Line-following clubs and university teams need a small robot that races round a marked track by itself. They write their own control program, so they want a sound, quick machine to start from, ready built. A specialist maker will sell it through hobby dealers, who must be able to explain it, supply spares for it and see it mended by its owner with hand tools and a soldering iron.

The robot runs indoors on clean printed mats, in short heats with a charge between them. It will hit barriers and be held back by hand while its wheels are driven. It uses the battery packs that racers already own, and the pack must come off by hand for charging. It is programmed over a micro-USB cable. It is an upper-middle product: buyers pay for lap times, but will compare prices.

| Need | Target or limit |
|---|---|
| Volume | 500 robots a year |
| Footprint | at most 220 x 220 mm |
| Mass with battery | at most 190 g |
| Battery | 11.1 V, three-cell lithium polymer, 43 x 17 x 15 mm, 26 g, two-pole plug for pins at 2.54 mm |
| Wheel speed, unloaded | 3000 rpm |
| Speed over the floor, unloaded | at least 4 m/s |
| Standing start | at least 5 m/s², without losing sight of the line |
| Line | 19 mm wide, still seen when 30 mm off centre |
| Mat seams | up to 0.5 mm high |
| Wheel held at full command | 10 s without damage |
| Ports | start module and add-on board, each four pins in a row at 2.54 mm |

**Design reasoning**

## What a fast start asks for

Speed alone is easy. At 3000 rpm, 4 m/s needs a wheel of at least 4 / (π x 50) = 25.5 mm. The start is harder: the drive must push a robot of up to 190 g at 5 m/s² without spinning its tyres or lifting the nose, where the line is seen. So mass, grip and the weight ahead of the axle decide the layout.

## Two wheels, and boards for a chassis

Two driven wheels steer by their difference in speed, and the nose slides on two skids. A steered axle would add a servo and linkage to a tight mass budget. A ball caster doesn't fit under the nose, which is only 3.9 mm above the floor at the skids.

The circuit boards are the chassis. A separate 1.5 mm aluminium plate the size of the main board would weigh 4000 mm² x 1.5 mm x 0.0027 g/mm³ = 16 g and use up most of the mass margin. The 1.6 mm FR4 carries the load anyway. The main board's weakest section is beside the window in each arm, where 7.9 mm of width is left; 0.84 N on a wheel 29 mm further out gives about 7 MPa.

One large board would need a blank of 147 x 196 mm. Three boards (main board, rail board and sensor wing) need less than half that area, and a broken nose can be replaced alone. All three are etched and routed FR4, with a 0.6 mm router radius in their outline corners.

## Seeing the line early, at a steady height

The sensors sit about 172 mm ahead of the axle, which at 4 m/s gives 43 ms of warning. Eight analogue reflectance sensors reach 34 mm each side of centre. The widest gap between neighbours is 11 mm, so a 19 mm line always covers one. A ninth, of the same type but read as a digital input, sits on the centre line for straights.

Each skid is an M3 pan-head screw driven home on a thin nut under the wing. Nut and head, drawn as 1.5 + 2.4 mm, set the height without adjustment; a standard M3 thin nut can be up to 0.3 mm thicker. The chassis tips forward by a little under 2 degrees and the sensor faces run about 2 mm above the floor. The rail screws just behind have low button heads, which pass 0.8 mm above the floor.

Two rails, each 6.7 mm wide, join the wing to the main board. They are springy: hard braking puts about 0.3 N on the nose and bends them by some 2.5 mm. Because the skids are beside the sensors, sensor height changes by only 0.1 to 0.2 mm.

## A motor held back on purpose

Each wheel has an N20 gearmotor with a 9.96:1 spur gearbox, wound to order for 3000 rpm at 11.1 V. The usual 12 V winding would give only about 2780 rpm there, so mine has 11.1 / 12 = 0.925 of its turns, in thicker wire. A 30:1 box would give more torque but only about 1000 rpm.

At stall the motor gives 28 N mm at 0.87 A. Two of them give 56 N mm, while the weight ahead of the axle holds the nose down with an estimated 23 N mm, still to be tested. Unlimited, the robot would rear up. The drivers therefore limit each motor to 1.5 V / (10 x 0.43 Ω) = 0.35 A. Less the no-load current, that gives 28 x 0.285 / 0.805 = 10 N mm a wheel and 20 N mm together. The 12 V winding would need only 0.32 A for this, because fewer turns cost torque per ampere.

The limit also protects a held motor. Its winding is 11.1 / 0.87 = 12.8 Ω, so it takes 1.6 W instead of 12.4 W from a full battery. Ten seconds put 16 J into a 2.8 g rotor, a mean rise of about 13 K even if no heat escapes.

At a tyre radius of 15.7 mm, 10 N mm is 0.64 N. In a full start, with the nose almost unloaded, each driven wheel carries about 0.84 N, so the tyre needs a friction coefficient of 0.76, which calls for soft rubber and a clean mat.

## Wheels that wrap round their gearboxes

A plain hub outside the gearbox would put the tyre's middle about 10 mm beyond the gearbox face. I recess the hub so that the gearbox lies inside it and the overhang falls to 3.1 mm. The front bush then carries about 1.4 N from the wheel's load, besides the tyre's drive force and the push of the gear teeth, and I do without an outer bearing. The robot is also narrower.

The hub is 6061-T6 aluminium, turned in two set-ups, because it needs a true 3 mm bore and a thread for the M3 set screw. At 1000 hubs a year this needs no mould. The price is mass: about 25 g each.

The tyre is 30 Shore A silicone, moulded 1.6 mm smaller than its seat and stretched on. A 27.5 mm rib on the hub stops it walking sideways. At 3400 rpm on a full battery, spin stress is 1100 x 5.2² = 30 kPa, or about 3 % strain at a modulus near 1 MPa, against 6 to 7 % of stretch. Some grip remains; a spin test at 3400 rpm must confirm how much.

## Holding the motor and the battery

A nylon clamp presses each motor can on to the board. I mould it in PA6: the shape pulls straight out of the tool, so the tool needs no slides. A saddle and a lip trap the gearbox's rear plate, so the motor can't slide along the axle.

The battery lies lengthwise over the controller module, with its middle 17 mm ahead of the axle, where it helps to hold the nose down. Bolt tips and the controller chip are below it, so it needs a flat deck. The tray is sintered PA12. Its nut slides into a slot under a closed deck; a mould would need a side core for that, which 500 trays a year don't justify. Hook and loop lets the pack peel off by hand.

## Power and signals without a harness

The slide switch is rated at 0.3 A and the robot draws about 0.8 A, so the switch works two transistors that cut the drives and the 5 V converter together. A slow 3 A fuse comes first. Each motor has two driver chips, one for each lead, rated far above the current limit.

The pack has no protection of its own. The control program should stop the motors at 3.3 V a cell, but owners write that program, and an over-discharged pack can catch fire on the charger. So a voltage detector on the main board opens the same two transistors at 9.6 V, or 3.2 V a cell, whatever the program does. It closes them again only above 11.1 V, so that an empty pack, whose voltage recovers at rest, doesn't start the robot again. The detector is fed through the switch and a diode, which shields it from a pack plugged in the wrong way round, and may draw 0.05 mA with its divider.

No cable runs to the nose. Each rail carries six tracks, and 24 bare pins pass through the bolted laps. They have 0.3 mm of play in their holes, so the bolts locate the boards and the pins are soldered afterwards. Each motor has two short bare wires. The battery leads loop to a header at the rear edge.

## Building and mending

1. Solder the module, switch, headers and capacitors to the main board.
2. Fit the skids to the wing.
3. Lay the rail board under the main board, push the pins through, tighten the nuts and solder. Do the same at the wing.
4. Clamp and wire the motors.
5. Slide on the hubs, tighten the set screws on the shaft flats, then stretch on the tyres.
6. Screw down the tray from below, then add pad and battery.

A tyre comes off by hand and uncovers the set screw. Changing a wing means undoing two bolts and unsoldering twelve pins.

## Check against the brief

- **Volume, 500 a year:** only the clamp and tyre need moulds; not costed. Buyers compare prices, so the cost per robot must be worked out before release.
- **Footprint:** met, 194 mm wide over the hubs and about 197 mm long.
- **Mass:** met, 172 g with battery.
- **Battery:** met; the 43 x 17 mm pack lies on a 41 x 17 mm deck, open above, and the header has 2.54 mm pitch. For short heats, 0.3 Ah / 0.8 A gives about 22 minutes at full load.
- **Wheel speed:** met at the pack's rated 11.1 V, for which the motor is wound. A full pack gives 3000 x 12.6 / 11.1 = 3400 rpm, and an empty one, at 9.9 V, about 2680.
- **Floor speed:** met, π x 0.0314 x 50 = 4.9 m/s unloaded at 11.1 V, and still 4.4 m/s at 9.9 V, when the pack is empty.
- **Standing start:** to be tested. 1.27 N on 172 g, plus about 40 g for spinning parts, gives 6 m/s², but the nose is held by only about 23 N mm against 20. If it lifts, the current limit must come down: 5 m/s² needs only 5 x 0.212 x 15.7 = 17 N mm.
- **Line:** met, 34 mm each side.
- **Seams:** to be tested. The rail screws' heads clear 0.8 mm, or about 0.7 mm under hard braking, but the skids have to ride over the seam.
- **Held wheel:** to be tested. The heat sum above leaves a wide margin for the rotor, but doesn't cover the brushes.
- **Ports and USB:** met. The micro-USB socket is at the middle of the rear edge, with its mouth facing backwards. Each port is a header of four pins at 2.54 mm, soldered in and standing on top of the main board. The add-on port is near the front edge, about 14 mm to the right of the battery; under the battery it would be reached only from below, about 8 mm above the floor, which is too low for a header and its plug.

The weak spots are the small nose margin, the heavy hubs and the plain motor bushes, whose wear is untested. The low-voltage cut-off is still to be tested. It reads the whole pack, so one weak cell can still be over-discharged unseen, and a pack left on the robot with the switch on goes on losing up to 1.2 mAh a day. Both stay open: the main board needs a socket for the balance plug and a detector for each cell, which aren't in the model yet, and the instructions must tell owners to unplug the pack after use. There is no emergency stop beyond the switch. A barrier hit at full speed, which the wing takes first, is still to be tested. On a full pack it brings up to 0.5 x 0.212 x 5.6² = 3.3 J, spinning parts included, and whether the rails and laps can take that has to be calculated first.

design.py (build123d, millimetres) builds the pieces and their assembly, and ends with product, the parts list, where each made piece names the folder of its shop programs. Its other words: bodies: what moves as one, the first standing still; joins: how the copies of a body hold; joints: a tree, each at 0 in the pose drawn; holds_by: the pair that keeps a setting, or hand, or load; stops: copies that meet at the end of a range; couples: gears, screws, belts and cables; rolls: how it runs on the floor; cables: drawn only; order: each copy with the way it comes from, and how far; show: about six seconds of the product at work; along: threaded on before the wire is fixed; yearly: how many are made in a year; spec: the ratings, loads, sizes and flows of such a product; drives: what moves each axis; unit: two parts of one bought reducer or screw. Part 1 of 2:

FILE: design.py
"""Two-wheeled line follower whose chassis is three circuit boards: main board, rail board and sensor wing."""
import math

from build123d import *


# The chassis has x along the axle, y forward from it, and z = 0 on top of the main board.
# Outlines give the right half; each board is symmetric about x = 0.
BOARD_T, WING_T = 1.6, 1.2
WING_TOP = WING_T - BOARD_T  # main board and wing both lie on the rail board
ROUTER_R = 0.6
PITCH, FINE_PITCH = 2.54, 1.27
M3_HOLE, M2_HOLE = 3.2, 2.2
PIN_HOLE, LEAD_HOLE, FINE_HOLE = 1.0, 0.9, 0.75

# Main board
MAIN_OUTLINE = [(0, 22.3), (2, 22.3), (2.8, 29), (12.1, 29), (22.8, 18.3), (34.4, 18.3), (44.3, 8.4), (66.3, 8.4), (66.3, 10), (68.3, 12),
                (71.3, 12), (73.3, 10), (73.3, -10), (71.3, -12), (68.3, -12), (66.3, -10), (66.3, -6.5), (56.5, -6.5), (54.8, -8.2),
                (54.8, -10.3), (53.3, -11.8), (50.2, -11.8), (48.7, -10.3), (48.7, -9.1), (29.7, -9.1), (23.2, -15.6), (15.2, -15.6),
                (14, -16.8), (4.2, -16.8), (3.6, -16.2), (0, -16.2)]
WINDOW_X, WINDOW = 58, (5, 7)
SPARE_HOLES, SPARE_D = [(22, -12.1), (14.6, 17)], 3
I2C_PORT, START_PORT = (27.5, 15.5), (-41, 5.5)
MOTOR_PAD_X = 48.2
SWITCH_AT, USB_AT, INLET_AT = (-9.4, -12.6), (0, -14.4), (9.3, -14.1)
BUTTONS, TRIMMER_AT = [(-41.3, -4.7), (39.7, -4.7)], (40.2, 4.3)
RESET_AT = (13, 3.6)  # a third button, under the board, starts the controller's USB loader
BULK_AT, BULK_CAP = (27.3, 1.2), (8, 16.5, 21.4)  # place; diameter, length, lead pitch
RAIL_CAP_AT, RAIL_CAP = (15.2, 1.8), (7.5, 15.5, 19.5)
CAP_Z, CAP_LEAD = 4.4, 0.7

# Controller module, with half holes along its edges
MODULE_AT, MODULE, MODULE_T = (0, 2), (20.4, 17), 1.0
END_PADS, HALF_HOLE = (8, PITCH), 0.9  # number and pitch, front and rear
SIDE_PADS = (7, 2)  # behind the capacitors
CHIP, CHIP_T = 7, 0.9

# Rail board
BOLT_X, REAR_BOLT_Y, FRONT_BOLT_Y = 7.4, 23.9, 159.2
REAR_LAP_Y, FRONT_LAP_Y, LAP_X, LAP_PINS = 17.8, 163.6, 7, 6
LAP_PIN_D, LAP_PIN_TAIL = 0.45, 0.6  # bare pins, soldered at both ends; their 0.3 of play in the holes takes up the bolts' float
RAIL_IN, RAIL_OUT = 4.6, 11.3
BRIDGE_FRONT = REAR_BOLT_Y + 2.2  # the rear bridge takes the battery tray's screw
RAIL_OUTLINE = [(0, 15.6), (13.6, 15.6), (13.6, 20), (RAIL_OUT, 29), (RAIL_OUT, 151), (13.6, 165.6), (2.4, 165.6), (2.4, 164), (0, 164)]
RAIL_SLOT = [(0, BRIDGE_FRONT), (3.9, BRIDGE_FRONT), (RAIL_IN, 29), (RAIL_IN, 155), (3.6, 161.4), (0, 161.4)]
RAIL_EYE, EYE_HOLE = (7.2, 150.1), 2.2

# Sensor wing
WING_OUTLINE = [(0, 177.1), (2.9, 177.1), (4.2, 176), (10, 176), (19.1, 179.1), (47.4, 168.1), (47.4, 166), (45.6, 164.9), (45.9, 161.2), (44.6, 160),
                (25.8, 167.3), (19.4, 167.3), (17, 168.6), (14.4, 168.6), (12.9, 166.8), (10.8, 155.4), (3.1, 155.4), (2.1, 164.4), (0, 164.4)]
WING_EYES, EYE_D = [(37.5, 172), (45.9, 160.4)], 3.6
SKID_AT = (42.2, 164)
SENSOR_ROW = [(5.5, 171.5), (15, 173.2), (24.5, 172), (34, 168.2)]  # eight analogue sensors under the wing
NOSE_SENSOR = (0, 173.5)  # the digital sensor for straights
SENSOR = (3.6, 2.9, 1.7)  # QRE1113GR; the skids hold its face 2 above the floor

# Gearmotor, N20 size: z along the shaft from the gearbox face, y across the flats
MOTOR_FACE_X = 82.7
MOTOR_D, MOTOR_FLATS = 12, 10
GEARBOX_L, CAN_L, CAN_WALL, END_CAP_T = 9, 13.8, 0.45, 1.2
SHAFT_D, SHAFT_FLAT, SHAFT_L = 3, 1, 9.3
BOSS_D, BOSS_H = 3.9, 0.6
TAG_X, TAG_L = 4.4, 1.5
PLATE_T, MID_PLATE_Z, LAYSHAFT = 0.8, -5.2, 3.3
PINION_TEETH, WHEEL_TEETH, CLUSTER_TEETH, OUTPUT_TEETH = 13, 35, 10, 37
FIRST_RATIO, SECOND_RATIO = WHEEL_TEETH / PINION_TEETH, OUTPUT_TEETH / CLUSTER_TEETH
ROTOR_D, ROTOR_SHAFT, JOURNAL, PIVOT, PLAY = 7.6, 1, 1.5, 0.8, 0.04
CAN_END = -GEARBOX_L - CAN_L
AXLE_Z = MOTOR_FLATS / 2

# Motor clamp: x along the axle from its screws, z = 0 under its feet
CLAMP_X, CLAMP_PITCH = 69.8, 18
CLAMP_FROM, CLAMP_TO = -7, 5.6
CLAMP_WIDE, CLAMP_ROOF, CLAMP_CHANNEL = 14, 1.3, 12.4
CLAMP_NIP = 0.25  # the screws draw the feet down on to the board by this much, and the roof then presses the can with 30 N
SADDLE_L, SADDLE_Z = 1, 6.5  # a saddle on the round of the can and a lip hold the gearbox's rear plate between them
LIP, PLATE_PLAY = (5, 0.8), 0.1
EAR_D, EAR_T, EAR_ROOT, NUT_POCKET, NUT_SEAT = 6.4, 2.4, 0.4, 4.2, 1.2
DRAFT = 0.75

# Wheel: z along the axle from the hub's inner face
HUB_X, HUB_D, HUB_L = 74.8, 25.5, 22
TYRE_W = 19
RIB_D, RIB_W = 27.5, 12  # a rib with square shoulders keys the tyre on the hub
TYRE_Z, RIB_Z = (HUB_L - TYRE_W) / 2, (HUB_L - RIB_W) / 2
MOUTH_D, MOUTH_L = 19, 2
RECESS_D, RECESS_L = 16.5, 8.4  # clears the corners of the 12 x 10 gearbox by 0.4 and its face by 0.5
BORE_LEAD = 1  # leads the shaft in and clears the gearbox's boss
DISH_D, DISH_FLOOR_D, DISH_ANGLE = 20, 7, 30
DISH_DEPTH = (DISH_D - DISH_FLOOR_D) / 2 * math.tan(math.radians(DISH_ANGLE))
FACE_HOLE_D, FACE_HOLE_CIRCLE, FACE_HOLE_DEPTH = 2.8, 15, 5
FACE_HOLE_ANGLES = [group + step for group in (30, 150, 270) for step in (-30, 0, 30)]
SET_SCREW_Z, SET_SCREW_L = 13, 10  # the key reaches it when the tyre is slipped off by hand
HUB_CHAMFER, RIM_CHAMFER = 0.3, 0.7
TYRE_D, TYRE_EDGE = 30, 0.5  # as moulded; on the hub the tread grows by 0.7 all round
TYRE_STRETCH = 1.6  # on the diameter, 6 to 7 %: in silicone of 30 Shore A half of the grip is left at 3400 rpm
TYRE_BORE, TYRE_GROOVE = HUB_D - TYRE_STRETCH, RIB_D - TYRE_STRETCH

# Battery: three cells on edge, lengthwise over the controller
BATTERY, BATTERY_Y = (17, 43, 15), 17
TAPE_L, TAPE_T, WRAP_WINDOW = 12, 0.15, (12, 10)
PAD = (16, 39, 1)  # hook and loop, stuck to the tray and to the battery
HEADER_BASE, PLUG = 2.5, (6, 3.2, 14)
BALANCE_PLUG, BALANCE_FLANGE, BALANCE_PITCH = (10.7, 7.5, 4.1), 12.3, 2.5  # JST XHP-4
BALANCE_AT = (7, -9.5, 26)  # it stands on edge by the battery plug, clear of a finger at the switch

# Battery tray: a flat deck over the chip and the bolts' tips, hidden by the battery
DECK, DECK_Z = (17, 41, 1), 3.1
FOOT, FOOT_X, FOOT_YS = (1.4, 2.4), 7.8, (-2, 7.4)  # four feet on bare laminate of the module
BLOCK_FROM, BLOCK_TO, NUT_ROOM = 19, 28.8, 6.9  # the block stands on the main board and keys on the two rear nuts
TRAY_SCREW_AT, TRAY_NUT_Z = (0, REAR_BOLT_Y), 1.1
GUSSET_W = 2.4  # two gussets beside the nut's slot carry the deck's front

# Screws and nuts: diameter, head diameter, head height; diameter, across flats, height
# Every thread is set with medium thread locker; the M2 screws, which bear on nylon, are tightened to 0.05 N m
M3_PAN, M2_PAN = (3, 5.6, 2.4), (2, 4, 1.6)
M3_BUTTON = (3, 5.7, 1.65)  # the rail screws' low heads pass 0.8 above the floor
M3_NUT, M3_THIN_NUT, M2_NUT = (3, 5.5, 2.4), (3, 5.5, 1.5), (2, 4, 1.6)
RAIL_SCREW_L, SKID_SCREW_L, CLAMP_SCREW_L, TRAY_SCREW_L = 6, 6, 10, 6

# The chassis tips forward about the axle until the skids' heads reach the floor.
SKID_HEAD_Z = -BOARD_T - M3_THIN_NUT[2]  # each head is screwed home on a thin nut, which sets the sensors' height
SKID_LOW = (SKID_AT[1] + 1.6, AXLE_Z - SKID_HEAD_Z + M3_PAN[2])
TILT = math.degrees(math.asin(TYRE_D / 2 / math.hypot(*SKID_LOW)) - math.atan2(SKID_LOW[1], SKID_LOW[0]))
CHASSIS = Pos(0, 0, TYRE_D / 2) * Rot(-TILT, 0, 0) * Pos(0, 0, -AXLE_Z)

SIDES = (-1, 1)
ON_FACE = (Align.CENTER, Align.CENTER, Align.MIN)


def pair(x, y):
    """A place on the left and on the right."""
    return [(side * x, y) for side in SIDES]


def row(at, count, pitch=PITCH):
    """Places in a row along x, centred on a point."""
    return [(at[0] + (k - (count - 1) / 2) * pitch, at[1]) for k in range(count)]


def leads(at, cap):
    """The rear and the front hole of an axial capacitor."""
    return [(at[0], at[1] + end * cap[2] / 2) for end in SIDES]


def lap_holes(y):
    return [p for at in pair(LAP_X, y) for p in row(at, LAP_PINS, FINE_PITCH)]


def motor_pads(side):
    return [(side * MOTOR_PAD_X, end * PITCH / 2) for end in SIDES]


def module_pads():
    """The half holes of the module, counterclockwise from its rear left corner."""
    across, along = ([x for x, _ in row((0, 0), count, pitch)] for count, pitch in (END_PADS, SIDE_PADS))
    w, h = MODULE[0] / 2, MODULE[1] / 2
    return [(x, -h) for x in across] + [(w, y) for y in along] + [(-x, h) for x in across] + [(-w, -y) for y in along]


def routed(half):
    """A symmetric outline from its right half, with the router's radius in every corner."""
    corners = half[1:-1]
    with BuildSketch() as outline:
        Polygon(*[(-x, y) for x, y in corners], *corners[::-1], align=None)
        fillet(outline.vertices(), ROUTER_R)
    return outline.sketch


def board_holes():
    """The main board's holes, by diameter."""
    caps = [p for at, cap in ((BULK_AT, BULK_CAP), (RAIL_CAP_AT, RAIL_CAP)) for place in pair(*at) for p in leads(place, cap)]
    return {M3_HOLE: pair(BOLT_X, REAR_BOLT_Y),
            SPARE_D: [p for at in SPARE_HOLES for p in pair(*at)],
            M2_HOLE: [p for end in SIDES for p in pair(CLAMP_X, end * CLAMP_PITCH / 2)],
            PIN_HOLE: row(I2C_PORT, 4) + row(START_PORT, 4) + row(INLET_AT, 2),
            LEAD_HOLE: caps + row(SWITCH_AT, 3) + motor_pads(-1) + motor_pads(1),
            FINE_HOLE: lap_holes(REAR_LAP_Y)}


def make_main_board():
    outline = routed(MAIN_OUTLINE)
    with BuildPart() as board:
        with BuildSketch():
            add(outline)
            with Locations(*pair(WINDOW_X, 0)):
                RectangleRounded(*WINDOW, ROUTER_R, mode=Mode.SUBTRACT)
        extrude(amount=BOARD_T, dir=(0, 0, 1))
        for d, places in board_holes().items():
            with Locations(*places):
                Hole(d / 2)
    return board.part


def make_rail_board():
    outline, slot = routed(RAIL_OUTLINE[::-1]), routed(RAIL_SLOT[::-1])
    with BuildPart() as board:
        with BuildSketch():
            add(outline)
            add(slot, mode=Mode.SUBTRACT)
        extrude(amount=BOARD_T, dir=(0, 0, 1))
        with Locations(*pair(BOLT_X, REAR_BOLT_Y), *pair(BOLT_X, FRONT_BOLT_Y)):
            Hole(M3_HOLE / 2)
        with Locations(*lap_holes(REAR_LAP_Y), *lap_holes(FRONT_LAP_Y)):
            Hole(FINE_HOLE / 2)
        with Locations(*pair(*RAIL_EYE)):
            Hole(EYE_HOLE / 2)
        with Locations(TRAY_SCREW_AT):
            Hole(M2_HOLE / 2)
    return board.part


def make_sensor_wing():
    outline, eyes = routed(WING_OUTLINE), [p for at in WING_EYES for p in pair(*at)]
    with BuildPart() as board:
        with BuildSketch() as plan:
            add(outline)
            with Locations(*eyes):
                Circle(EYE_D / 2)
            roots = [v for v in plan.vertices() if any(abs(math.dist((v.X, v.Y), eye) - EYE_D / 2) < 1e-4 for eye in eyes)
                     and v.distance_to(outline.wire()) < 1e-4]
            fillet(roots, ROUTER_R)
        extrude(amount=WING_T, dir=(0, 0, 1))
        with Locations(*pair(BOLT_X, FRONT_BOLT_Y), *pair(*SKID_AT)):
            Hole(M3_HOLE / 2)
        with Locations(*lap_holes(FRONT_LAP_Y)):
            Hole(FINE_HOLE / 2)
        with Locations(*eyes):
            Hole(EYE_HOLE / 2)
    return board.part


def make_controller_module():
    with BuildPart() as board:
        Box(*MODULE, MODULE_T, align=ON_FACE)
        with Locations(*module_pads()):
            Hole(HALF_HOLE / 2)
    return board.part


def clamp_channel(length):
    """The room for the motor's can under the clamp's roof."""
    high = MOTOR_FLATS - CLAMP_NIP
    lean = high * math.tan(math.radians(DRAFT))
    plate = MOTOR_FACE_X - GEARBOX_L - CLAMP_X
    with BuildPart() as channel:
        with BuildSketch(Plane.YZ) as section:
            Polygon((-CLAMP_CHANNEL / 2, 0), (CLAMP_CHANNEL / 2, 0), (CLAMP_CHANNEL / 2 - lean, high), (lean - CLAMP_CHANNEL / 2, high), align=None)
            fillet(section.vertices().group_by(Axis.Y)[-1], 0.3)
        extrude(amount=length / 2, both=True)
        with BuildSketch(Plane.YZ.offset(plate - PLATE_PLAY)):
            with Locations((0, SADDLE_Z)):
                Rectangle(CLAMP_WIDE, high, align=(Align.CENTER, Align.MIN))
            with Locations((0, AXLE_Z - CLAMP_NIP)):
                Circle(MOTOR_D / 2, mode=Mode.SUBTRACT)
        extrude(amount=-SADDLE_L, mode=Mode.SUBTRACT)
        with BuildSketch(Plane.YZ.offset(CLAMP_TO)):
            with Locations((0, high)):
                RectangleRounded(LIP[0], 2 * LIP[1], 0.5)
        extrude(amount=plate + PLATE_T + PLATE_PLAY - CLAMP_TO, mode=Mode.SUBTRACT)
    return channel.part


def make_motor_clamp():
    channel = clamp_channel(4 * CLAMP_TO - 2 * CLAMP_FROM)
    screws = [(0, end * CLAMP_PITCH / 2) for end in SIDES]
    with BuildPart() as clamp:
        with BuildSketch():
            SlotCenterToCenter(CLAMP_PITCH, EAR_D, rotation=90)
        extrude(amount=EAR_T, taper=DRAFT)
        with BuildSketch():
            with Locations(((CLAMP_FROM + CLAMP_TO) / 2, 0)):
                Rectangle(CLAMP_TO - CLAMP_FROM, CLAMP_WIDE)
        walls = extrude(amount=MOTOR_FLATS - CLAMP_NIP + CLAMP_ROOF, taper=DRAFT)
        fillet([edge for edge in clamp.edges() if edge.is_interior], EAR_ROOT)
        with BuildSketch(Plane.XY.offset(NUT_SEAT)):
            with Locations(*screws):
                RegularPolygon(NUT_POCKET / 2, 6, major_radius=False)
        extrude(amount=EAR_T, taper=-DRAFT, mode=Mode.SUBTRACT)
        add(walls)  # the nut pockets end at the walls
        fillet(clamp.edges().group_by(Axis.Z)[-1].filter_by(Axis.X), 0.8)
        add(channel, mode=Mode.SUBTRACT)
        with Locations(*screws):
            Hole(M2_HOLE / 2)
    return clamp.part


def make_hub():
    """The bore is 3 H7, for the gearmotor's D-shaft; the recess takes the gearbox."""
    r, rib, rim, c = HUB_D / 2, RIB_D / 2, RIM_CHAMFER, HUB_CHAMFER
    bore, mouth, recess, floor = SHAFT_D / 2, MOUTH_D / 2, RECESS_D / 2, HUB_L - DISH_DEPTH
    with BuildPart() as hub:
        with BuildSketch(Plane.XZ):
            Polygon((mouth + c, 0), (r - rim, 0), (r, rim), (r, RIB_Z), (rib, RIB_Z), (rib, RIB_Z + RIB_W), (r, RIB_Z + RIB_W),
                    (r, HUB_L - rim), (r - rim, HUB_L), (DISH_D / 2, HUB_L), (DISH_FLOOR_D / 2, floor), (bore, floor), (bore, RECESS_L + BORE_LEAD),
                    (bore + BORE_LEAD, RECESS_L), (recess, RECESS_L), (recess, MOUTH_L + c), (recess + c, MOUTH_L), (mouth, MOUTH_L), (mouth, c), align=None)
        revolve(axis=Axis.Z)
        with Locations(*[Rot(0, 0, angle) * Pos(FACE_HOLE_CIRCLE / 2, 0, HUB_L) for angle in FACE_HOLE_ANGLES]):
            Hole(FACE_HOLE_D / 2, FACE_HOLE_DEPTH)
        with BuildSketch(Plane((0, rib, SET_SCREW_Z), z_dir=(0, -1, 0))):
            Circle(3 / 2)  # M3
        extrude(amount=rib - 0.3, mode=Mode.SUBTRACT)
    return hub.part


def make_tyre():
    with BuildPart() as tyre:
        with BuildSketch(Plane.XZ) as section:
            with Locations((TYRE_BORE / 2, 0)):
                Rectangle((TYRE_D - TYRE_BORE) / 2, TYRE_W, align=Align.MIN)
            fillet(section.vertices().group_by(Axis.X)[-1], TYRE_EDGE)
            with Locations((0, RIB_Z - TYRE_Z)):
                Rectangle(TYRE_GROOVE / 2, RIB_W, align=Align.MIN, mode=Mode.SUBTRACT)
        revolve(axis=Axis.Z)
    return tyre.part


def make_battery_tray():
    """z = 0 on the main board. Its nut slides in from the front, under the closed deck."""
    with BuildPart() as tray:
        with BuildSketch(Plane.XY.offset(DECK_Z)):
            with Locations((0, BATTERY_Y)):
                RectangleRounded(*DECK[:2], 1.2)
        extrude(amount=DECK[2])
        with BuildSketch(Plane.XY.offset(MODULE_T)):
            with Locations(*[at for y in FOOT_YS for at in pair(FOOT_X, y)]):
                RectangleRounded(*FOOT, 0.4)
        extrude(amount=DECK_Z - MODULE_T)
        with BuildSketch():
            with Locations((0, BLOCK_FROM)):
                Rectangle(DECK[0], BLOCK_TO - BLOCK_FROM, align=(Align.CENTER, Align.MIN))
            with Locations(*pair(BOLT_X, REAR_BOLT_Y)):
                Circle(NUT_ROOM / 2, mode=Mode.SUBTRACT)
            with Locations(TRAY_SCREW_AT):
                Circle(M2_HOLE / 2, mode=Mode.SUBTRACT)
        extrude(amount=DECK_Z)
        for side in SIDES:
            with BuildSketch(Plane.YZ.offset(side * (NUT_POCKET + GUSSET_W) / 2)):
                Polygon((BLOCK_TO, 0), (BATTERY_Y + DECK[1] / 2, DECK_Z - 1), (BATTERY_Y + DECK[1] / 2, DECK_Z), (BLOCK_TO, DECK_Z), align=None)
            extrude(amount=GUSSET_W / 2, both=True)
        with BuildSketch(Plane.XY.offset(TRAY_NUT_Z)):  # the slot ends in a hexagon, which stops the nut over the hole
            with Locations(TRAY_SCREW_AT):
                RegularPolygon(NUT_POCKET / 2, 6, major_radius=False, rotation=90)
                Rectangle(NUT_POCKET, BLOCK_TO - REAR_BOLT_Y, align=(Align.CENTER, Align.MIN))
        extrude(amount=DECK_Z - TRAY_NUT_Z, mode=Mode.SUBTRACT)
    return tray.part


# The bought gearmotor, part by part


def can_section(wall=0.0):
    with BuildSketch() as section:
        Circle(MOTOR_D / 2 - wall)
        Rectangle(MOTOR_D, MOTOR_FLATS - 2 * wall, mode=Mode.INTERSECT)
    return section.sketch


def gear(teeth, mate, phase):
    """A spur gear that meshes across LAYSHAFT; phase 0 has a tooth on +x, phase 0.5 a gap."""
    module = 2 * LAYSHAFT / (teeth + mate)
    r = module * teeth / 2
    flank = [(r - 1.25 * module, 0.27), (r, 0.21), (r + 0.9 * module, 0.07)]
    tooth = [(at, -half) for at, half in flank] + flank[::-1]
    with BuildSketch() as outline:
        Polygon(*[Vector(at, 0).rotate(Axis.Z, (k + phase + half) * 360 / teeth) for k in range(teeth) for at, half in tooth], align=None)
    return outline.sketch


def make_motor_can():
    outside, inside = can_section(), can_section(CAN_WALL)
    with BuildPart() as can:
        with BuildSketch(Plane.XY.offset(CAN_END)):
            add(outside)
        extrude(amount=CAN_L)
        with BuildSketch(Plane.XY.offset(CAN_END)):
            add(inside)
        extrude(amount=CAN_L - 1, mode=Mode.SUBTRACT)
        Hole((ROTOR_SHAFT + PLAY) / 2)
        for side in SIDES:  # beads that locate the magnets
            with BuildSketch(Plane((0, side * MOTOR_FLATS / 2, CAN_END + CAN_L / 2), x_dir=(1, 0, 0), z_dir=(0, -side, 0))):
                with Locations(*pair(1.6, 0)):
                    SlotOverall(5, 0.7, rotation=90)
            extrude(amount=0.2, mode=Mode.SUBTRACT)
    return can.part


def make_motor_magnet():
    inside = can_section(CAN_WALL)
    with BuildPart() as magnet:
        with BuildSketch(Plane.XY.offset(-19.5)):
            add(inside)
            Circle(ROTOR_D / 2 + 0.25, mode=Mode.SUBTRACT)
            split(bisect_by=Plane.YZ.offset(2))
        extrude(amount=8.5, dir=(0, 0, 1))
    return magnet.part


def make_motor_end_cap():
    outside, rear = can_section(), CAN_END - END_CAP_T
    with BuildPart() as cap:
        with BuildSketch(Plane.XY.offset(rear)):
            add(outside)
        extrude(amount=END_CAP_T)
        chamfer(cap.edges().group_by(Axis.Z)[0], 0.3)
        with BuildSketch(Plane.XY.offset(rear)):
            Circle(2.5)
        extrude(amount=-1.2)
        with BuildSketch(Plane.XY.offset(rear)):  # seats of the tags
            with Locations(*pair(TAG_X, 0)):
                RectangleRounded(1.4, 2.6, 0.3)
        extrude(amount=-0.4)
        with BuildSketch(Plane.XY.offset(rear)):  # notches for the can's crimped tabs
            with Locations(*[(0, side * MOTOR_FLATS / 2) for side in SIDES]):
                Rectangle(2.4, 1.4)
        extrude(amount=0.6, mode=Mode.SUBTRACT)
        with BuildSketch(Plane.XY.offset(rear)):  # solder tags
            with Locations(*pair(TAG_X, 0)):
                Rectangle(0.3, 1.5)
        extrude(amount=-TAG_L)
        with BuildSketch(Plane.XY.offset(CAN_END)):  # brushes
            with Locations(*pair(2.9, 0)):
                Rectangle(3.3, 1)
        extrude(amount=1.6)
        Hole((ROTOR_SHAFT + PLAY) / 2)
    return cap.part


def make_motor_rotor():
    pinion = gear(PINION_TEETH, WHEEL_TEETH, 0)
    with BuildPart() as rotor:
        with BuildSketch(Plane.XY.offset(-19)):  # three poles
            Circle(ROTOR_D / 2)
            with PolarLocations(ROTOR_D / 2, 3):
                Rectangle(4.4, 1, mode=Mode.SUBTRACT)
        extrude(amount=7.5)
        with BuildSketch(Plane.XY.offset(-20.2)):  # windings
            with PolarLocations(2, 3, start_angle=60):
                RectangleRounded(2, 2.6, 0.5)
        extrude(amount=9.8)
        with BuildSketch(Plane.XY.offset(CAN_END + PLAY)):  # commutator
            Circle(1.2)
        extrude(amount=2.4)
        with BuildSketch(Plane.XY.offset(CAN_END - 2)):
            Circle(ROTOR_SHAFT / 2)
        extrude(amount=CAN_L + 4)
        with BuildSketch(Plane.XY.offset(-8)):
            add(pinion)
        extrude(amount=2)
    return rotor.part


def make_gearbox_frame():
    with BuildPart() as frame:
        for z in (-GEARBOX_L, MID_PLATE_Z, -PLATE_T):
            with BuildSketch(Plane.XY.offset(z)):
                RectangleRounded(MOTOR_D, MOTOR_FLATS, 0.4)
            extrude(amount=PLATE_T)
        with BuildSketch():
            with Locations((4.5, 3.6), (-4.5, -3.6)):
                Circle(1)
        extrude(amount=-GEARBOX_L)
        Cylinder(BOSS_D / 2, BOSS_H, align=ON_FACE)
        with Locations((0, 0, BOSS_H)):
            Hole((SHAFT_D + PLAY / 4) / 2, BOSS_H + PLATE_T)
        with Locations(*pair(4.5, 0)):
            Hole(1.25 / 2, PLATE_T)  # M1.6, unused
        with Locations((0, 0, MID_PLATE_Z + PLATE_T)):
            Hole((JOURNAL + PLAY) / 2, PLATE_T)
            with Locations((LAYSHAFT, 0)):
                Hole(1.1, PLATE_T)
        with Locations((0, 0, PLATE_T - GEARBOX_L)):
            Hole(1.5, PLATE_T)
        with Locations((LAYSHAFT, 0)):
            Hole((PIVOT + PLAY) / 2)
    return frame.part


def make_cluster_gear():
    wheel, pinion = gear(WHEEL_TEETH, PINION_TEETH, 0), gear(CLUSTER_TEETH, OUTPUT_TEETH, 0)
    with BuildPart() as cluster:
        with Locations((0, 0, -GEARBOX_L + 0.1)):
            Cylinder(PIVOT / 2, GEARBOX_L - 0.2, align=ON_FACE)
        with Locations((0, 0, PLATE_T + PLAY - GEARBOX_L)):
            Cylinder(0.8, 1, align=ON_FACE)
        with BuildSketch(Plane.XY.offset(-7.6)):
            add(wheel)
        extrude(amount=1.2)
        with BuildSketch(Plane.XY.offset(-6.4)):
            add(pinion)
        extrude(amount=6.4 - PLATE_T - PLAY)
    return cluster.part


def make_output_shaft():
    wheel, shoulder = gear(OUTPUT_TEETH, CLUSTER_TEETH, 0.5), MID_PLATE_Z + PLATE_T + PLAY
    with BuildPart() as shaft:
        with BuildSketch(Plane.XZ):
            r = (SHAFT_D - PLAY) / 2
            Polygon((0, MID_PLATE_Z), (JOURNAL / 2, MID_PLATE_Z), (JOURNAL / 2, shoulder), (2, shoulder), (2, -PLATE_T - PLAY), (r, -PLATE_T - PLAY),
                    (r, SHAFT_L - 0.3), (r - 0.3, SHAFT_L), (0, SHAFT_L), align=None)
        revolve(axis=Axis.Z)
        with BuildSketch(Plane.XY.offset(-3.6)):
            add(wheel)
        extrude(amount=2)
        with Locations((0, SHAFT_FLAT, 1)):
            Box(SHAFT_D, SHAFT_D, SHAFT_L, align=(Align.CENTER, Align.MIN, Align.MIN), mode=Mode.SUBTRACT)
    return shaft.part


# Bought electrical parts, each standing on z = 0


def make_capacitor(d, length, pitch):
    """An axial electrolytic along y, with its rolled groove at the front and both leads bent down."""
    r, end = d / 2, length / 2
    with BuildPart() as cap:
        with BuildSketch(Plane.XY.offset(CAP_Z)) as section:
            Polygon((0, -end - 0.5), (0.9, -end - 0.5), (0.9, 0.3 - end), (r - 1.2, 0.3 - end), (r - 1.2, -end), (r, -end), (r, end),
                    (r - 1.2, end), (r - 1.2, end - 0.4), (0, end - 0.4), align=None)
            fillet(section.vertices().group_by(Axis.X)[-1], 0.8)
            with Locations((r + 0.6, end - 2.4)):
                Circle(1, mode=Mode.SUBTRACT)
        revolve(axis=Axis((0, 0, CAP_Z), (0, 1, 0)))
        for way in SIDES:
            with BuildLine(Plane.YZ) as path:
                FilletPolyline((way * (end - 1), CAP_Z), (way * pitch / 2, CAP_Z), (way * pitch / 2, -BOARD_T - 0.8), radius=1.2)
            with BuildSketch(Plane((0, way * (end - 1), CAP_Z), z_dir=(0, way, 0))):
                Circle(CAP_LEAD / 2)
            sweep(path=path.line)
    return cap.part


def make_pin_header(poles):
    with BuildPart() as header:
        with BuildSketch():
            with Locations(*row((0, 0), poles)):
                RectangleRounded(PITCH + 0.02, HEADER_BASE, PITCH / 6)
        extrude(amount=HEADER_BASE)
        with BuildSketch(Plane.XY.offset(-3)):
            with Locations(*row((0, 0), poles)):
                Rectangle(0.64, 0.64)
        extrude(amount=3 + HEADER_BASE + 6)
    return header.part


def make_lap_pin():
    """Six come on a carrier strip. They are soldered on the upper board, the strip is pulled off, and they are soldered under the rail and clipped."""
    with BuildPart() as pin:
        Cylinder(LAP_PIN_D / 2, 2 * (BOARD_T + LAP_PIN_TAIL), align=ON_FACE)
    return pin.part


SWITCH, SWITCH_KNOB, SWITCH_TRAVEL = (8.5, 3.7, 3.5), 1.5, 2


def make_switch_case():
    with BuildPart() as case:
        with BuildSketch():
            RectangleRounded(*SWITCH[:2], 1.1)
        extrude(amount=SWITCH[2])
        with BuildSketch(Plane.XY.offset(SWITCH[2] - 0.5)):  # seam under the steel cover
            RectangleRounded(*SWITCH[:2], 1.1)
            offset(amount=-0.15, mode=Mode.SUBTRACT)
        extrude(amount=-0.2, mode=Mode.SUBTRACT)
        with BuildSketch(Plane.XY.offset(SWITCH[2])):  # the cover's clasps
            with Locations(*[(0, side * SWITCH[1] / 2) for side in SIDES]):
                Rectangle(3, 0.4)
        extrude(amount=-1.4)
        with BuildSketch():  # ribs over the terminals
            with Locations(*row((0, 0), 3)):
                Rectangle(0.6, SWITCH[1] + 0.5)
        extrude(amount=1.4)
        with Locations((0, 0, 1.5)):
            Box(SWITCH_TRAVEL + 4, 2.4, 1.6, align=ON_FACE, mode=Mode.SUBTRACT)
            Box(SWITCH_TRAVEL + SWITCH_KNOB, SWITCH_KNOB + 0.1, SWITCH[2], align=ON_FACE, mode=Mode.SUBTRACT)
        with BuildSketch():
            with Locations(*row((0, 0), 3)):
                Rectangle(0.7, 0.4)
        extrude(amount=-BOARD_T - 1)
    return case.part


def make_switch_slider():
    with BuildPart() as slider:
        with Locations((0, 0, 1.52)):
            Box(3.6, 2.3, 1.54, align=ON_FACE)
            Box(SWITCH_KNOB, SWITCH_KNOB, SWITCH[2], align=ON_FACE)
    return slider.part


def make_usb_socket():
    """The mouth faces -y and has the sizes of USB micro-B, 6.9 x 1.85."""
    with BuildPart() as socket:
        with BuildSketch(Plane.XZ.offset(-2.5)) as shell:
            Polygon((-2.9, 0), (2.9, 0), (3.75, 0.9), (3.75, 2.45), (-3.75, 2.45), (-3.75, 0.9), align=None)
            fillet(shell.vertices(), 0.4)
        extrude(amount=5)
        with BuildSketch(Plane.XZ.offset(-1)):
            Polygon((-2.7, 0.3), (2.7, 0.3), (3.45, 1.05), (3.45, 2.15), (-3.45, 2.15), (-3.45, 1.05), align=None)
            with Locations((0, 1.55)):
                Rectangle(5, 0.6, mode=Mode.SUBTRACT)
        extrude(amount=4, mode=Mode.SUBTRACT)
        with BuildSketch(Plane.XY.offset(2.1)):  # latch windows and staked tabs
            with Locations(*pair(2.4, -0.9)):
                Rectangle(0.7, 1.4)
            with Locations(*pair(2.4, 1.8)):
                Rectangle(1.2, 0.6)
        extrude(amount=1, mode=Mode.SUBTRACT)
        with BuildSketch(Plane.YZ):  # the flared lip that leads the plug in
            Polygon((-2.4, 2.15), (-2.4, 2.45), (-2.9, 2.85), (-3.1, 2.6), (-2.5, 2.15), align=None)
        extrude(amount=3.1, both=True)
    return socket.part


BUTTON, PLUNGER_D = (3.9, 2.9, 1.5), 1.8


def make_button_case():
    with BuildPart() as case:
        with BuildSketch():
            RectangleRounded(*BUTTON[:2], 0.3)
        extrude(amount=BUTTON[2])
        Box(4.8, 1.4, 0.25, align=ON_FACE)
        with Locations((0, 0, BUTTON[2])):
            Hole(PLUNGER_D / 2 + 0.02, 0.7)
    return case.part


def make_button_plunger():
    with BuildPart() as plunger:
        with Locations((0, 0, BUTTON[2] - 0.7)):
            Cylinder(PLUNGER_D / 2, 1.2, align=ON_FACE)
        fillet(plunger.edges().sort_by(Axis.Z)[-1], 0.3)
    return plunger.part


def make_trimmer():
    with BuildPart() as trimmer:
        with BuildSketch():
            RectangleRounded(4.6, 4.6, 0.3)
        extrude(amount=2.6)
        Box(1.2, 5.4, 0.3, align=ON_FACE)
        with BuildSketch(Plane.XY.offset(2.6)):
            Circle(1.5)
            Circle(1.25, mode=Mode.SUBTRACT)
            Rectangle(0.5, 2.8)
        extrude(amount=-0.5, mode=Mode.SUBTRACT)
    return trimmer.part


def make_controller_chip():
    with BuildPart() as chip:
        Box(CHIP, CHIP, CHIP_T, align=ON_FACE)
    return chip.part


def make_line_sensor():
    with BuildPart() as sensor:
        Box(*SENSOR, align=ON_FACE)
        with Locations(*pair(0.9, 0)):
            Box(0.5, 4.8, 0.2, align=ON_FACE)
        with BuildSketch(Plane.XY.offset(SENSOR[2])):
            with Locations(*pair(0.85, 0)):
                RectangleRounded(1.2, 2, 0.3)
        extrude(amount=-0.2, mode=Mode.SUBTRACT)
    return sensor.part


def make_battery():
    wide, long, high = BATTERY
    with BuildPart() as pack:
        Box(*BATTERY, align=ON_FACE)
        fillet(pack.edges(), 1.2)
        with BuildSketch(Plane.XY.offset(high)):  # seams between the cells
            with Locations(*pair(wide / 6, 0)):
                SlotOverall(long - 3, 0.9, rotation=90)
        extrude(amount=-0.6, mode=Mode.SUBTRACT)
        with BuildSketch(Plane.XZ.offset(long / 2 - 1.2)):  # tape round the end with the leads
            RectangleRounded(wide + 2 * TAPE_T, high + TAPE_T, 1.3, align=(Align.CENTER, Align.MIN))
        extrude(amount=1.2 - TAPE_L)
        with BuildSketch(Plane.XZ.offset(-long / 2)):  # the open end of the shrink wrap
            with Locations((0, high / 2)):
                Ellipse(WRAP_WINDOW[0] / 2, WRAP_WINDOW[1] / 2)
        extrude(amount=0.3, mode=Mode.SUBTRACT)
    return pack.part


def make_battery_pad():
    with BuildPart() as pad:
        Box(*PAD, align=ON_FACE)
    return pad.part


def make_battery_plug():
    with BuildPart() as plug:
        Box(PLUG[0] - 0.6, PLUG[1] - 0.4, PLUG[2], align=ON_FACE)
        with Locations((0, 0, PLUG[2] - 3)):
            Box(*PLUG[:2], 3, align=ON_FACE)
        with Locations(*row((0, 0), 2)):
            Box(0.56, 0.56, 7, align=ON_FACE, mode=Mode.SUBTRACT)
        with BuildSketch(Plane.XZ.offset(PLUG[1] / 2)):  # windows for the contacts' barbs
            with Locations(*row((0, 8), 2)):
                Rectangle(1.2, 3)
        extrude(amount=-0.6, mode=Mode.SUBTRACT)
    return plug.part


def make_balance_plug():
    with BuildPart() as plug:
        Box(*BALANCE_PLUG)
        with Locations((0, BALANCE_PLUG[1] / 2, 0)):
            Box(BALANCE_FLANGE, 0.8, BALANCE_PLUG[2], align=(Align.CENTER, Align.MAX, Align.CENTER))
        with BuildSketch(Plane.XZ.offset(BALANCE_PLUG[1] / 2)):
            with Locations(*row((0, 0), 4, BALANCE_PITCH)):
                Rectangle(1, 1)
        extrude(amount=-3, mode=Mode.SUBTRACT)
        with BuildSketch(Plane.XY.offset(BALANCE_PLUG[2] / 2)):  # windows for the contacts' barbs
            with Locations(*row((0, -1.6), 4, BALANCE_PITCH)):
                Rectangle(1, 2.2)
        extrude(amount=-0.5, mode=Mode.SUBTRACT)
    return plug.part


# Standard screws and nuts


def make_pan_screw(size, length):
    d, head, high = size
    with BuildPart() as screw:
        with BuildSketch(Plane.XZ):
            with BuildLine():
                Polyline((head / 2, 0.45 * high), (head / 2, 0), (d / 2, 0), (d / 2, 0.12 * d - length), (0.38 * d, -length), (0, -length), (0, high), (1.6 * head / 5.6, high))
                RadiusArc((1.6 * head / 5.6, high), (head / 2, 0.45 * high), head / 2)
            make_face()
        revolve(axis=Axis.Z)
        with BuildSketch(Plane.XY.offset(high)):
            Rectangle(0.9 * d, 0.22 * d)
            Rectangle(0.22 * d, 0.9 * d)
        extrude(amount=-0.6 * high, mode=Mode.SUBTRACT)
    return screw.part


def make_button_screw(size, length):
    d, head, high = size
    with BuildPart() as screw:
        with BuildSketch(Plane.XZ):
            with BuildLine():
                Polyline((head / 2, 0.15 * high), (head / 2, 0), (d / 2, 0), (d / 2, 0.12 * d - length), (0.38 * d, -length), (0, -length), (0, high), (0.2 * head, high))
                RadiusArc((0.2 * head, high), (head / 2, 0.15 * high), 0.6 * head)
            make_face()
        revolve(axis=Axis.Z)
        with BuildSketch(Plane.XY.offset(high)):
            RegularPolygon(d / 3, 6, major_radius=False)
        extrude(amount=-0.65 * high, mode=Mode.SUBTRACT)
    return screw.part


def make_nut(size):
    d, flats, high = size
    with BuildPart() as nut:
        with BuildSketch(Plane.XZ):
            r, rise = flats / 2, 0.06 * flats
            Polygon((d / 2, 0), (r - 0.05, 0), (1.2 * r, rise), (1.2 * r, high - rise), (r - 0.05, high), (d / 2, high), align=None)
        revolve(axis=Axis.Z)
        with BuildSketch():
            RegularPolygon(flats / 2, 6, major_radius=False)
        extrude(amount=high, mode=Mode.INTERSECT)
    return nut.part


def make_set_screw():
    with BuildPart() as screw:
        Cylinder(3 / 2, SET_SCREW_L, align=(Align.CENTER, Align.CENTER, Align.MAX))
        chamfer(screw.edges().sort_by(Axis.Z)[0], 0.36)
        with BuildSketch():
            RegularPolygon(1.5 / 2, 6, major_radius=False)
        extrude(amount=-2, mode=Mode.SUBTRACT)
    return screw.part


# Places


def on(x, y, z=0.0):
    """A place on the chassis."""
    return CHASSIS * Pos(x, y, z)


def under(x, y, z):
    """A place on the chassis, upside down."""
    return on(x, y, z) * Rot(0, 180, 0)


def axle(side, x):
    """A place on the axle with z outward and y up."""
    return CHASSIS * Plane((side * x, 0, AXLE_Z), x_dir=(0, side, 0), z_dir=(side, 0, 0)).location


def point(x, y, z):
    return list(on(x, y, z).position)


def way(x, y, z):
    return list(Vector(x, y, z).normalized().rotate(Axis.X, -TILT))

MOTORS = [axle(side, MOTOR_FACE_X) for side in SIDES]
HUBS = [axle(side, HUB_X) for side in SIDES]
CLAMP_SCREWS = [(side * CLAMP_X, end * CLAMP_PITCH / 2) for side in SIDES for end in SIDES]
RAIL_BOLTS = pair(BOLT_X, REAR_BOLT_Y) + pair(BOLT_X, FRONT_BOLT_Y)
BUTTON_PLACES = [on(*at) for at in BUTTONS] + [under(*RESET_AT, -BOARD_T)]
SENSORS = sorted(p for at in SENSOR_ROW for p in pair(*at)) + [NOSE_SENSOR]
PAD_Z = DECK_Z + DECK[2]
BATTERY_Z = PAD_Z + PAD[2]

if __name__ == "__main__":
    clamp, hub, tyre = make_motor_clamp(), make_hub(), make_tyre()
    can, magnet, end_cap, rotor = make_motor_can(), make_motor_magnet(), make_motor_end_cap(), make_motor_rotor()
    frame, cluster, shaft = make_gearbox_frame(), make_cluster_gear(), make_output_shaft()
    bulk_cap, rail_cap, lap_pin = make_capacitor(*BULK_CAP), make_capacitor(*RAIL_CAP), make_lap_pin()
    button, plunger, sensor = make_button_case(), make_button_plunger(), make_line_sensor()
    port_header = make_pin_header(4)
    rail_screw, skid_screw = make_button_screw(M3_BUTTON, RAIL_SCREW_L), make_pan_screw(M3_PAN, SKID_SCREW_L)
    clamp_screw, set_screw = make_pan_screw(M2_PAN, CLAMP_SCREW_L), make_set_screw()
    m3_nut, thin_nut, m2_nut = make_nut(M3_NUT), make_nut(M3_THIN_NUT), make_nut(M2_NUT)
    assembly = Compound(children=[
        on(0, 0, -BOARD_T) * make_main_board(),  # Main board-1
        on(0, 0, -2 * BOARD_T) * make_rail_board(),  # Rail board-1
        on(0, 0, -BOARD_T) * make_sensor_wing(),  # Sensor wing-1
        on(*MODULE_AT) * make_controller_module(),  # Controller module-1
        on(*MODULE_AT, MODULE_T) * make_controller_chip(),  # Controller chip-1
        *[on(side * CLAMP_X, 0, CLAMP_NIP) * Rot(0, 0, 90 - 90 * side) * clamp for side in SIDES],  # Motor clamp
        *[place * hub for place in HUBS],  # Hub
        *[place * Pos(0, 0, TYRE_Z) * tyre for place in HUBS],  # Tyre
        *[place * Pos(0, SHAFT_FLAT + SET_SCREW_L, SET_SCREW_Z) * Rot(-90, 0, 0) * set_screw for place in HUBS],  # Set screw
        *[place * can for place in MOTORS],  # Motor can
        *[place * Rot(0, 0, angle) * magnet for place in MOTORS for angle in (0, 180)],  # Motor magnet
        *[place * end_cap for place in MOTORS],  # Motor end cap
        *[place * rotor for place in MOTORS],  # Motor rotor
        *[place * frame for place in MOTORS],  # Gearbox frame
        *[place * Pos(LAYSHAFT, 0) * cluster for place in MOTORS],  # Cluster gear
        *[place * shaft for place in MOTORS],  # Output shaft
        *[on(*at) * bulk_cap for at in pair(*BULK_AT)],  # Blue capacitor
        *[on(*at) * rail_cap for at in pair(*RAIL_CAP_AT)],  # Orange capacitor
        on(*SWITCH_AT) * make_switch_case(),  # Switch case-1
        on(*SWITCH_AT) * Pos(-SWITCH_TRAVEL / 2, 0) * make_switch_slider(),  # Switch slider-1
        on(*USB_AT) * make_usb_socket(),  # USB socket-1
        on(*INLET_AT) * make_pin_header(2),  # Battery header-1
        *[on(*at) * port_header for at in (START_PORT, I2C_PORT)],  # Port header
        *[place * button for place in BUTTON_PLACES],  # Button case
        *[place * plunger for place in BUTTON_PLACES],  # Button plunger
        on(*TRIMMER_AT) * make_trimmer(),  # Trimmer-1
        *[on(*at, -2 * BOARD_T - LAP_PIN_TAIL) * lap_pin for y in (REAR_LAP_Y, FRONT_LAP_Y) for at in lap_holes(y)],  # Lap pin
        *[under(*at, -BOARD_T) * sensor for at in SENSORS],  # Line sensor
        *[under(*at, -2 * BOARD_T) * rail_screw for at in RAIL_BOLTS],  # Rail screw
        *[on(*at, z) * m3_nut for at, z in zip(RAIL_BOLTS, (0, 0, WING_TOP, WING_TOP))],  # Rail nut
        *[under(*at, SKID_HEAD_Z) * skid_screw for at in pair(*SKID_AT)],  # Skid screw
        *[on(*at, SKID_HEAD_Z) * thin_nut for at in pair(*SKID_AT)],  # Skid spacer nut
        *[on(*at, WING_TOP) * m3_nut for at in pair(*SKID_AT)],  # Skid nut
        *[under(*at, -BOARD_T) * clamp_screw for at in CLAMP_SCREWS],  # Clamp screw
        *[on(*at, CLAMP_NIP + NUT_SEAT) * m2_nut for at in CLAMP_SCREWS],  # Clamp nut
        on(0, 0) * make_battery_tray(),  # Battery tray-1
        under(*TRAY_SCREW_AT, -2 * BOARD_T) * make_pan_screw(M2_PAN, TRAY_SCREW_L),  # Tray screw-1
        on(*TRAY_SCREW_AT, TRAY_NUT_Z) * Rot(0, 0, 90) * m2_nut,  # Tray nut-1
        on(0, BATTERY_Y, PAD_Z) * make_battery_pad(),  # Battery pad-1
        on(0, BATTERY_Y, BATTERY_Z) * make_battery(),  # Battery-1
        on(*INLET_AT, HEADER_BASE) * make_battery_plug(),  # Battery plug-1
        on(*BALANCE_AT) * Plane((0, 0, 0), x_dir=(0, -1, 0), z_dir=(1, 0, 0)).location * make_balance_plug(),  # Balance plug-1
    ])

GEARMOTOR = "N20 DC motor 11.1 V with 10:1 spur gearbox, 3000 rpm, 0.87 A stall, wound to order"
PACK = "lithium polymer battery 3S 11.1 V 300 mAh 30C with JST lead and balance lead"
SLIDE_SWITCH, PUSH_BUTTON = "slide switch SS12D00 SPDT 50 V 0.3 A", "tactile switch SKRK 3.9 x 2.9, 12 V 50 mA"
NAMES = ("left", "right")
UP, DOWN = way(0, 0, 1), way(0, 0, -1)
STALL_TORQUE, STALL_CURRENT, RATED_TORQUE, WHEEL_RPM = 0.028, 0.87, 0.007, 3000  # at 11.1 V; a full battery gives 12.6 V
NO_LOAD_CURRENT = 0.065
# The bridges chop at 0.35 A: a held motor takes 1.6 W, and both wheels together give 20 N mm, against 22.6 by which the weight holds the nose down
LOGIC_VOLTS, SHUNT_OHMS = 5, 0.43
REFERENCE_KILOHMS = (9.1, 3.9)  # upper and lower leg of the divider for the drivers' reference, under the board
CURRENT_LIMIT = LOGIC_VOLTS * REFERENCE_KILOHMS[1] / sum(REFERENCE_KILOHMS) / (10 * SHUNT_OHMS)
PEAK_TORQUE = round(STALL_TORQUE * (CURRENT_LIMIT - NO_LOAD_CURRENT) / (STALL_CURRENT - NO_LOAD_CURRENT), 3)
LAP_COUNT = 2 * LAP_PINS


def copies(name, count, first=1):
    return [f"{name}-{k}" for k in range(first, first + count)]


def motor_wire(side, end):
    tag_x = MOTOR_FACE_X + CAN_END - END_CAP_T - TAG_L
    return {"d": 0.5, "finish": "tin", "through": [
        ["chassis", point(side * tag_x, end * TAG_X, AXLE_Z), way(-side, -0.2 * end, -0.1)],
        ["chassis", point(side * (MOTOR_PAD_X + 1.9), end * 1.7, 2.6), way(-side, -0.3 * end, -0.6)],
        ["chassis", point(side * MOTOR_PAD_X, end * PITCH / 2, -0.8), DOWN]]}


def battery_lead(side, loop, finish):
    """A slack loop, given by places and headings, from the battery's rear corner down into the plug."""
    return {"d": 1.6, "finish": finish, "through": [
        ["chassis", point(side * 5, BATTERY_Y - BATTERY[1] / 2 + 3, BATTERY_Z + BATTERY[2]), way(0.7 + 0.5 * side, 0, 1)],
        *[["chassis", point(*at), way(*heading)] for at, heading in loop],
        ["chassis", point(INLET_AT[0] + side * PITCH / 2, INLET_AT[1], HEADER_BASE + PLUG[2]), DOWN]]}


def balance_lead(k, finish):
    """From the battery's rear face up into the balance plug; the higher a lead starts, the nearer it ends."""
    rear, y = BATTERY_Y - BATTERY[1] / 2, BALANCE_AT[1] + (k - 1.5) * BALANCE_PITCH
    return {"d": 1, "finish": finish, "through": [
        ["chassis", point(BALANCE_AT[0] - 1, rear, BATTERY_Z + 4 + 2 * k), way(0, -1, 1)],
        ["chassis", point(BALANCE_AT[0], y, BALANCE_AT[2] - BALANCE_PLUG[1] / 2), UP]]}


def drive_steps(k, side):
    """One gearmotor with its clamp, then its wheel."""
    motor = [f"{part}-{k}" for part in ("Motor can", "Motor end cap", "Motor rotor", "Gearbox frame", "Cluster gear", "Output shaft")]
    return [{"put": motor + copies("Motor magnet", 2, 2 * k - 1), "from": UP, "travel": 25},
            {"put": [f"Motor clamp-{k}"], "from": UP, "travel": 20},
            {"put": copies("Clamp nut", 2, 2 * k - 1), "from": UP, "travel": 15},
            {"put": copies("Clamp screw", 2, 2 * k - 1), "from": DOWN, "travel": 15},
            {"put": [f"Hub-{k}"], "from": [side, 0, 0], "travel": 25},
            {"put": [f"Set screw-{k}"], "from": UP, "travel": 15},
            {"put": [f"Tyre-{k}"], "from": [side, 0, 0], "travel": 25}]


product = {
    "name": "Line follower, 3000 rpm",
    "yearly": 500,
    "pieces": {
        "Main board": {"folder": "main_board", "material": "FR4", "finish": "#b3141c plastic"},
        "Rail board": {"folder": "rail_board", "material": "FR4", "finish": "#b3141c plastic"},
        "Sensor wing": {"folder": "sensor_wing", "material": "FR4", "finish": "#b3141c plastic"},
        "Controller module": {"folder": "controller_module", "material": "FR4", "finish": "#b3141c plastic"},
        "Motor clamp": {"folder": "motor_clamp", "material": "PA6", "finish": "#eeece6 plastic"},
        "Hub": {"folder": "hub", "material": "aluminium 6061-T6", "finish": "polished aluminium",
                "threads": [{"male": False, "d": 3, "pitch": 0.5, "from": [0, RIB_D / 2, SET_SCREW_Z], "to": [0, SHAFT_FLAT, SET_SCREW_Z]}]},
        "Tyre": {"folder": "tyre", "material": "silicone", "finish": "#d0202c rubber"},
        "Battery tray": {"folder": "battery_tray", "material": "PA12", "finish": "black plastic"},
        "Motor can": {"bought": GEARMOTOR, "material": "steel", "finish": "zinc steel", "grams": 2.4},
        "Motor magnet": {"bought": GEARMOTOR, "material": "ferrite", "finish": "dark grey paint", "grams": 0.65},
        "Motor end cap": {"bought": GEARMOTOR, "material": "PA6", "finish": "black plastic", "grams": 0.25},
        "Motor rotor": {"bought": GEARMOTOR, "material": "steel", "finish": "copper", "grams": 2.8},
        "Gearbox frame": {"bought": GEARMOTOR, "material": "brass", "finish": "brass", "grams": 2.65},
        "Cluster gear": {"bought": GEARMOTOR, "material": "steel", "finish": "blackened steel", "grams": 0.25},
        "Output shaft": {"bought": GEARMOTOR, "material": "steel", "finish": "steel", "grams": 1.0},
        "Controller chip": {"bought": "microcontroller ATmega32U4-MU, QFN44, 5 V", "material": "epoxy", "finish": "#26282b plastic", "grams": 0.15},
        "Blue capacitor": {"bought": "axial electrolytic capacitor 100 uF 50 V", "material": "aluminium", "finish": "#1c3a9c plastic", "grams": 1.7},
        "Orange capacitor": {"bought": "axial electrolytic capacitor 220 uF 16 V", "material": "aluminium", "finish": "#cf5220 plastic", "grams": 1.4},
        "Switch case": {"bought": SLIDE_SWITCH, "material": "steel", "finish": "nickel", "grams": 0.3},
        "Switch slider": {"bought": SLIDE_SWITCH, "material": "PA6", "finish": "black plastic", "grams": 0.02},
        "USB socket": {"bought": "USB micro-B socket, 5 V 1.8 A", "material": "stainless steel", "finish": "nickel", "grams": 0.25},
        "Battery header": {"bought": "pin header 1 x 2, 2.54 pitch, 3 A", "material": "brass", "finish": "black plastic", "grams": 0.12},
        "Port header": {"bought": "pin header 1 x 4, 2.54 pitch, 3 A", "material": "brass", "finish": "black plastic", "grams": 0.24},
        "Button case": {"bought": PUSH_BUTTON, "material": "stainless steel", "finish": "nickel", "grams": 0.06},
        "Button plunger": {"bought": PUSH_BUTTON, "material": "PA6", "finish": "black plastic", "grams": 0.01},
        "Trimmer": {"bought": "trimmer 3314J 10 k, 0.25 W", "material": "ceramic", "finish": "#dedbcb plastic", "grams": 0.15},
        "Lap pin": {"bought": f"tinned board pin {LAP_PIN_D} round, 1 A, from a carrier strip of {FINE_PITCH} pitch", "material": "brass", "finish": "tin", "grams": 0.006},
        "Line sensor": {"bought": "infrared reflectance sensor QRE1113GR, 20 mA", "material": "epoxy", "finish": "black plastic", "grams": 0.04},
        "Battery": {"bought": PACK, "material": "lithium polymer", "finish": "#ccd6e4 plastic", "grams": 25.4},
        "Battery plug": {"bought": "JST RCY plug, 2 poles, 3 A", "material": "PA6", "finish": "#a81418 plastic", "grams": 0.3},
        "Balance plug": {"bought": "JST XH plug, 4 poles, 3 A", "material": "PA6", "finish": "white plastic", "grams": 0.3},
        "Battery pad": {"bought": "self-adhesive low-profile hook-and-loop pad, {} x {} x {}".format(*PAD), "material": "PA6", "finish": "black rubber", "grams": 0.5},
        "Rail screw": {"bought": f"ISO7380 M3x{RAIL_SCREW_L}"},
        "Rail nut": {"bought": "ISO4032 M3"},
        "Skid screw": {"bought": f"ISO7045 M3x{SKID_SCREW_L}"},
        "Skid spacer nut": {"bought": "ISO4035 M3"},
        "Skid nut": {"bought": "ISO4032 M3"},
        "Clamp screw": {"bought": f"ISO7045 M2x{CLAMP_SCREW_L}"},
        "Clamp nut": {"bought": "ISO4032 M2"},
        "Tray screw": {"bought": f"ISO7045 M2x{TRAY_SCREW_L}"},
        "Tray nut": {"bought": "ISO4032 M2"},
        "Set screw": {"bought": f"ISO4026 M3x{SET_SCREW_L}"},
    },
    "bodies": {
        "chassis": ["Main board-1"],
        **{f"{name} wheel": [f"{part}-{k}" for part in ("Output shaft", "Hub", "Set screw", "Tyre")] for k, name in enumerate(NAMES, 1)},
        **{f"{name} cluster": [f"Cluster gear-{k}"] for k, name in enumerate(NAMES, 1)},
        **{f"{name} rotor": [f"Motor rotor-{k}"] for k, name in enumerate(NAMES, 1)},
        "switch slider": ["Switch slider-1"],
    },
    "joins": [
        *[[part, "Main board-1", "solder"] for part in (
            "Controller module-1", "Switch case-1", "USB socket-1", "Battery header-1", *copies("Port header", 2), "Trimmer-1", *copies("Button case", 3),
            *copies("Blue capacitor", 2), *copies("Orange capacitor", 2), *copies("Lap pin", LAP_COUNT))],
        *[[part, "Sensor wing-1", "solder"] for part in copies("Line sensor", 9) + copies("Lap pin", LAP_COUNT, LAP_COUNT + 1)],
        *[[part, "Rail board-1", "solder"] for part in copies("Lap pin", 2 * LAP_COUNT)],
        ["Controller chip-1", "Controller module-1", "solder"],
        *[[f"Tyre-{k}", f"Hub-{k}", "press"] for k in (1, 2)],
        ["Battery pad-1", "Battery tray-1", "glue"],
        ["Battery-1", "Battery pad-1", "glue"],  # hook and loop: the battery peels off by hand
        ["Battery plug-1", "Battery header-1", "press"],  # sprung contacts grip the pins: it pulls off by hand
    ],
    "joints": [
        *[{"name": f"{name} {part}", "type": "hinge", "on": "chassis", "moves": f"{name} {part}", "at": list((place * Pos(*at)).position), "axis": [-1, 0, 0]}
          for part, at in (("wheel", (0, 0, 0)), ("cluster", (LAYSHAFT, 0, MID_PLATE_Z)), ("rotor", (0, 0, -GEARBOX_L))) for name, place in zip(NAMES, MOTORS)],
        {"name": "power switch", "type": "slide", "on": "chassis", "moves": "switch slider", "at": point(*SWITCH_AT, SWITCH[2]), "axis": [1, 0, 0],
         "range": [0, SWITCH_TRAVEL], "holds_by": ["Switch slider-1", "Switch case-1"]},
    ],
    "stops": [{"joint": "power switch", "at": at, "between": ["Switch slider-1", "Switch case-1"]} for at in (0, SWITCH_TRAVEL)],
    "couples": [couple for k, name in enumerate(NAMES, 1) for couple in (
        {"follows": f"{name} cluster", "drive": f"{name} wheel", "ratio": -SECOND_RATIO, "between": [f"Cluster gear-{k}", f"Output shaft-{k}"], "unit": True},
        {"follows": f"{name} rotor", "drive": f"{name} cluster", "ratio": -FIRST_RATIO, "between": [f"Motor rotor-{k}", f"Cluster gear-{k}"], "unit": True})],
    "drives": [{"joint": f"{name} wheel", "by": [f"Gearbox frame-{k}", f"Output shaft-{k}"], "rated": RATED_TORQUE, "peak": PEAK_TORQUE, "speed": WHEEL_RPM * 6}
               for k, name in enumerate(NAMES, 1)],
    "rolls": {"along": [0, 1, 0], "wheels": [[f"{name} wheel", f"Tyre-{k}"] for k, name in enumerate(NAMES, 1)]},
    # Rails: VBAT, 11.1 V from the battery (the board starts above 11.1 V, runs down to 9.6 V and takes up to 40 V), 9 A at most, through its red and black lead (0.33 mm2) and plug to the battery header (3 A; 0.8 A at full load).
    #        VM, the same behind a slow 3 A fuse and two P-channel transistors that the slide switch turns on: switching off cuts the drives, and a reversed battery is blocked.
    #        +5V, 1 A from the step-down converter, or 0.5 A from USB through a fuse and a diode: controller 30 mA, sensors 160 mA, lamps 15 mA. A diode ahead of the converter keeps USB off VM.
    # The battery has no guard of its own: the controller reads VM, and at 3.3 V a cell it stops the motors and flashes the lamps. It is charged off the robot, by its balance plug.
    # Without the program, a voltage detector fed through the slide switch and a diode opens the two transistors at 9.6 V and closes them again only above 11.1 V.
    # Motors: each on two DRV8870 drivers (3.6 A), one for each lead, limited to 0.35 A, by two bare 0.5 mm wires from its tags; left on D10 and D11, right on D5 and D6.
    # Sensors: eight analogue and one digital, by the lap pins and six tracks on each rail. Start button and start port: D7. No brakes or encoders.
    # Programming: by USB, with the reset button under the board, or by spring pins on the six ISP pads beside it.
    "cables": [
        *[motor_wire(side, end) for side in SIDES for end in SIDES],
        battery_lead(1, [((12.5, -5.5, 26), (0.4, -1, 0.6)), ((13, -15, 25.5), (-0.2, -0.5, -1))], "#c0281e rubber"),
        battery_lead(-1, [((-2, -7, 27), (0.3, -1, 0.4)), ((3, -16.5, 27), (0.8, -0.7, -0.6)), ((7, -17, 21.5), (0.4, 0.5, -1))], "black rubber"),
        *[balance_lead(k, finish) for k, finish in enumerate(("#c0281e rubber", "white rubber", "blue rubber", "black rubber"))],
    ],
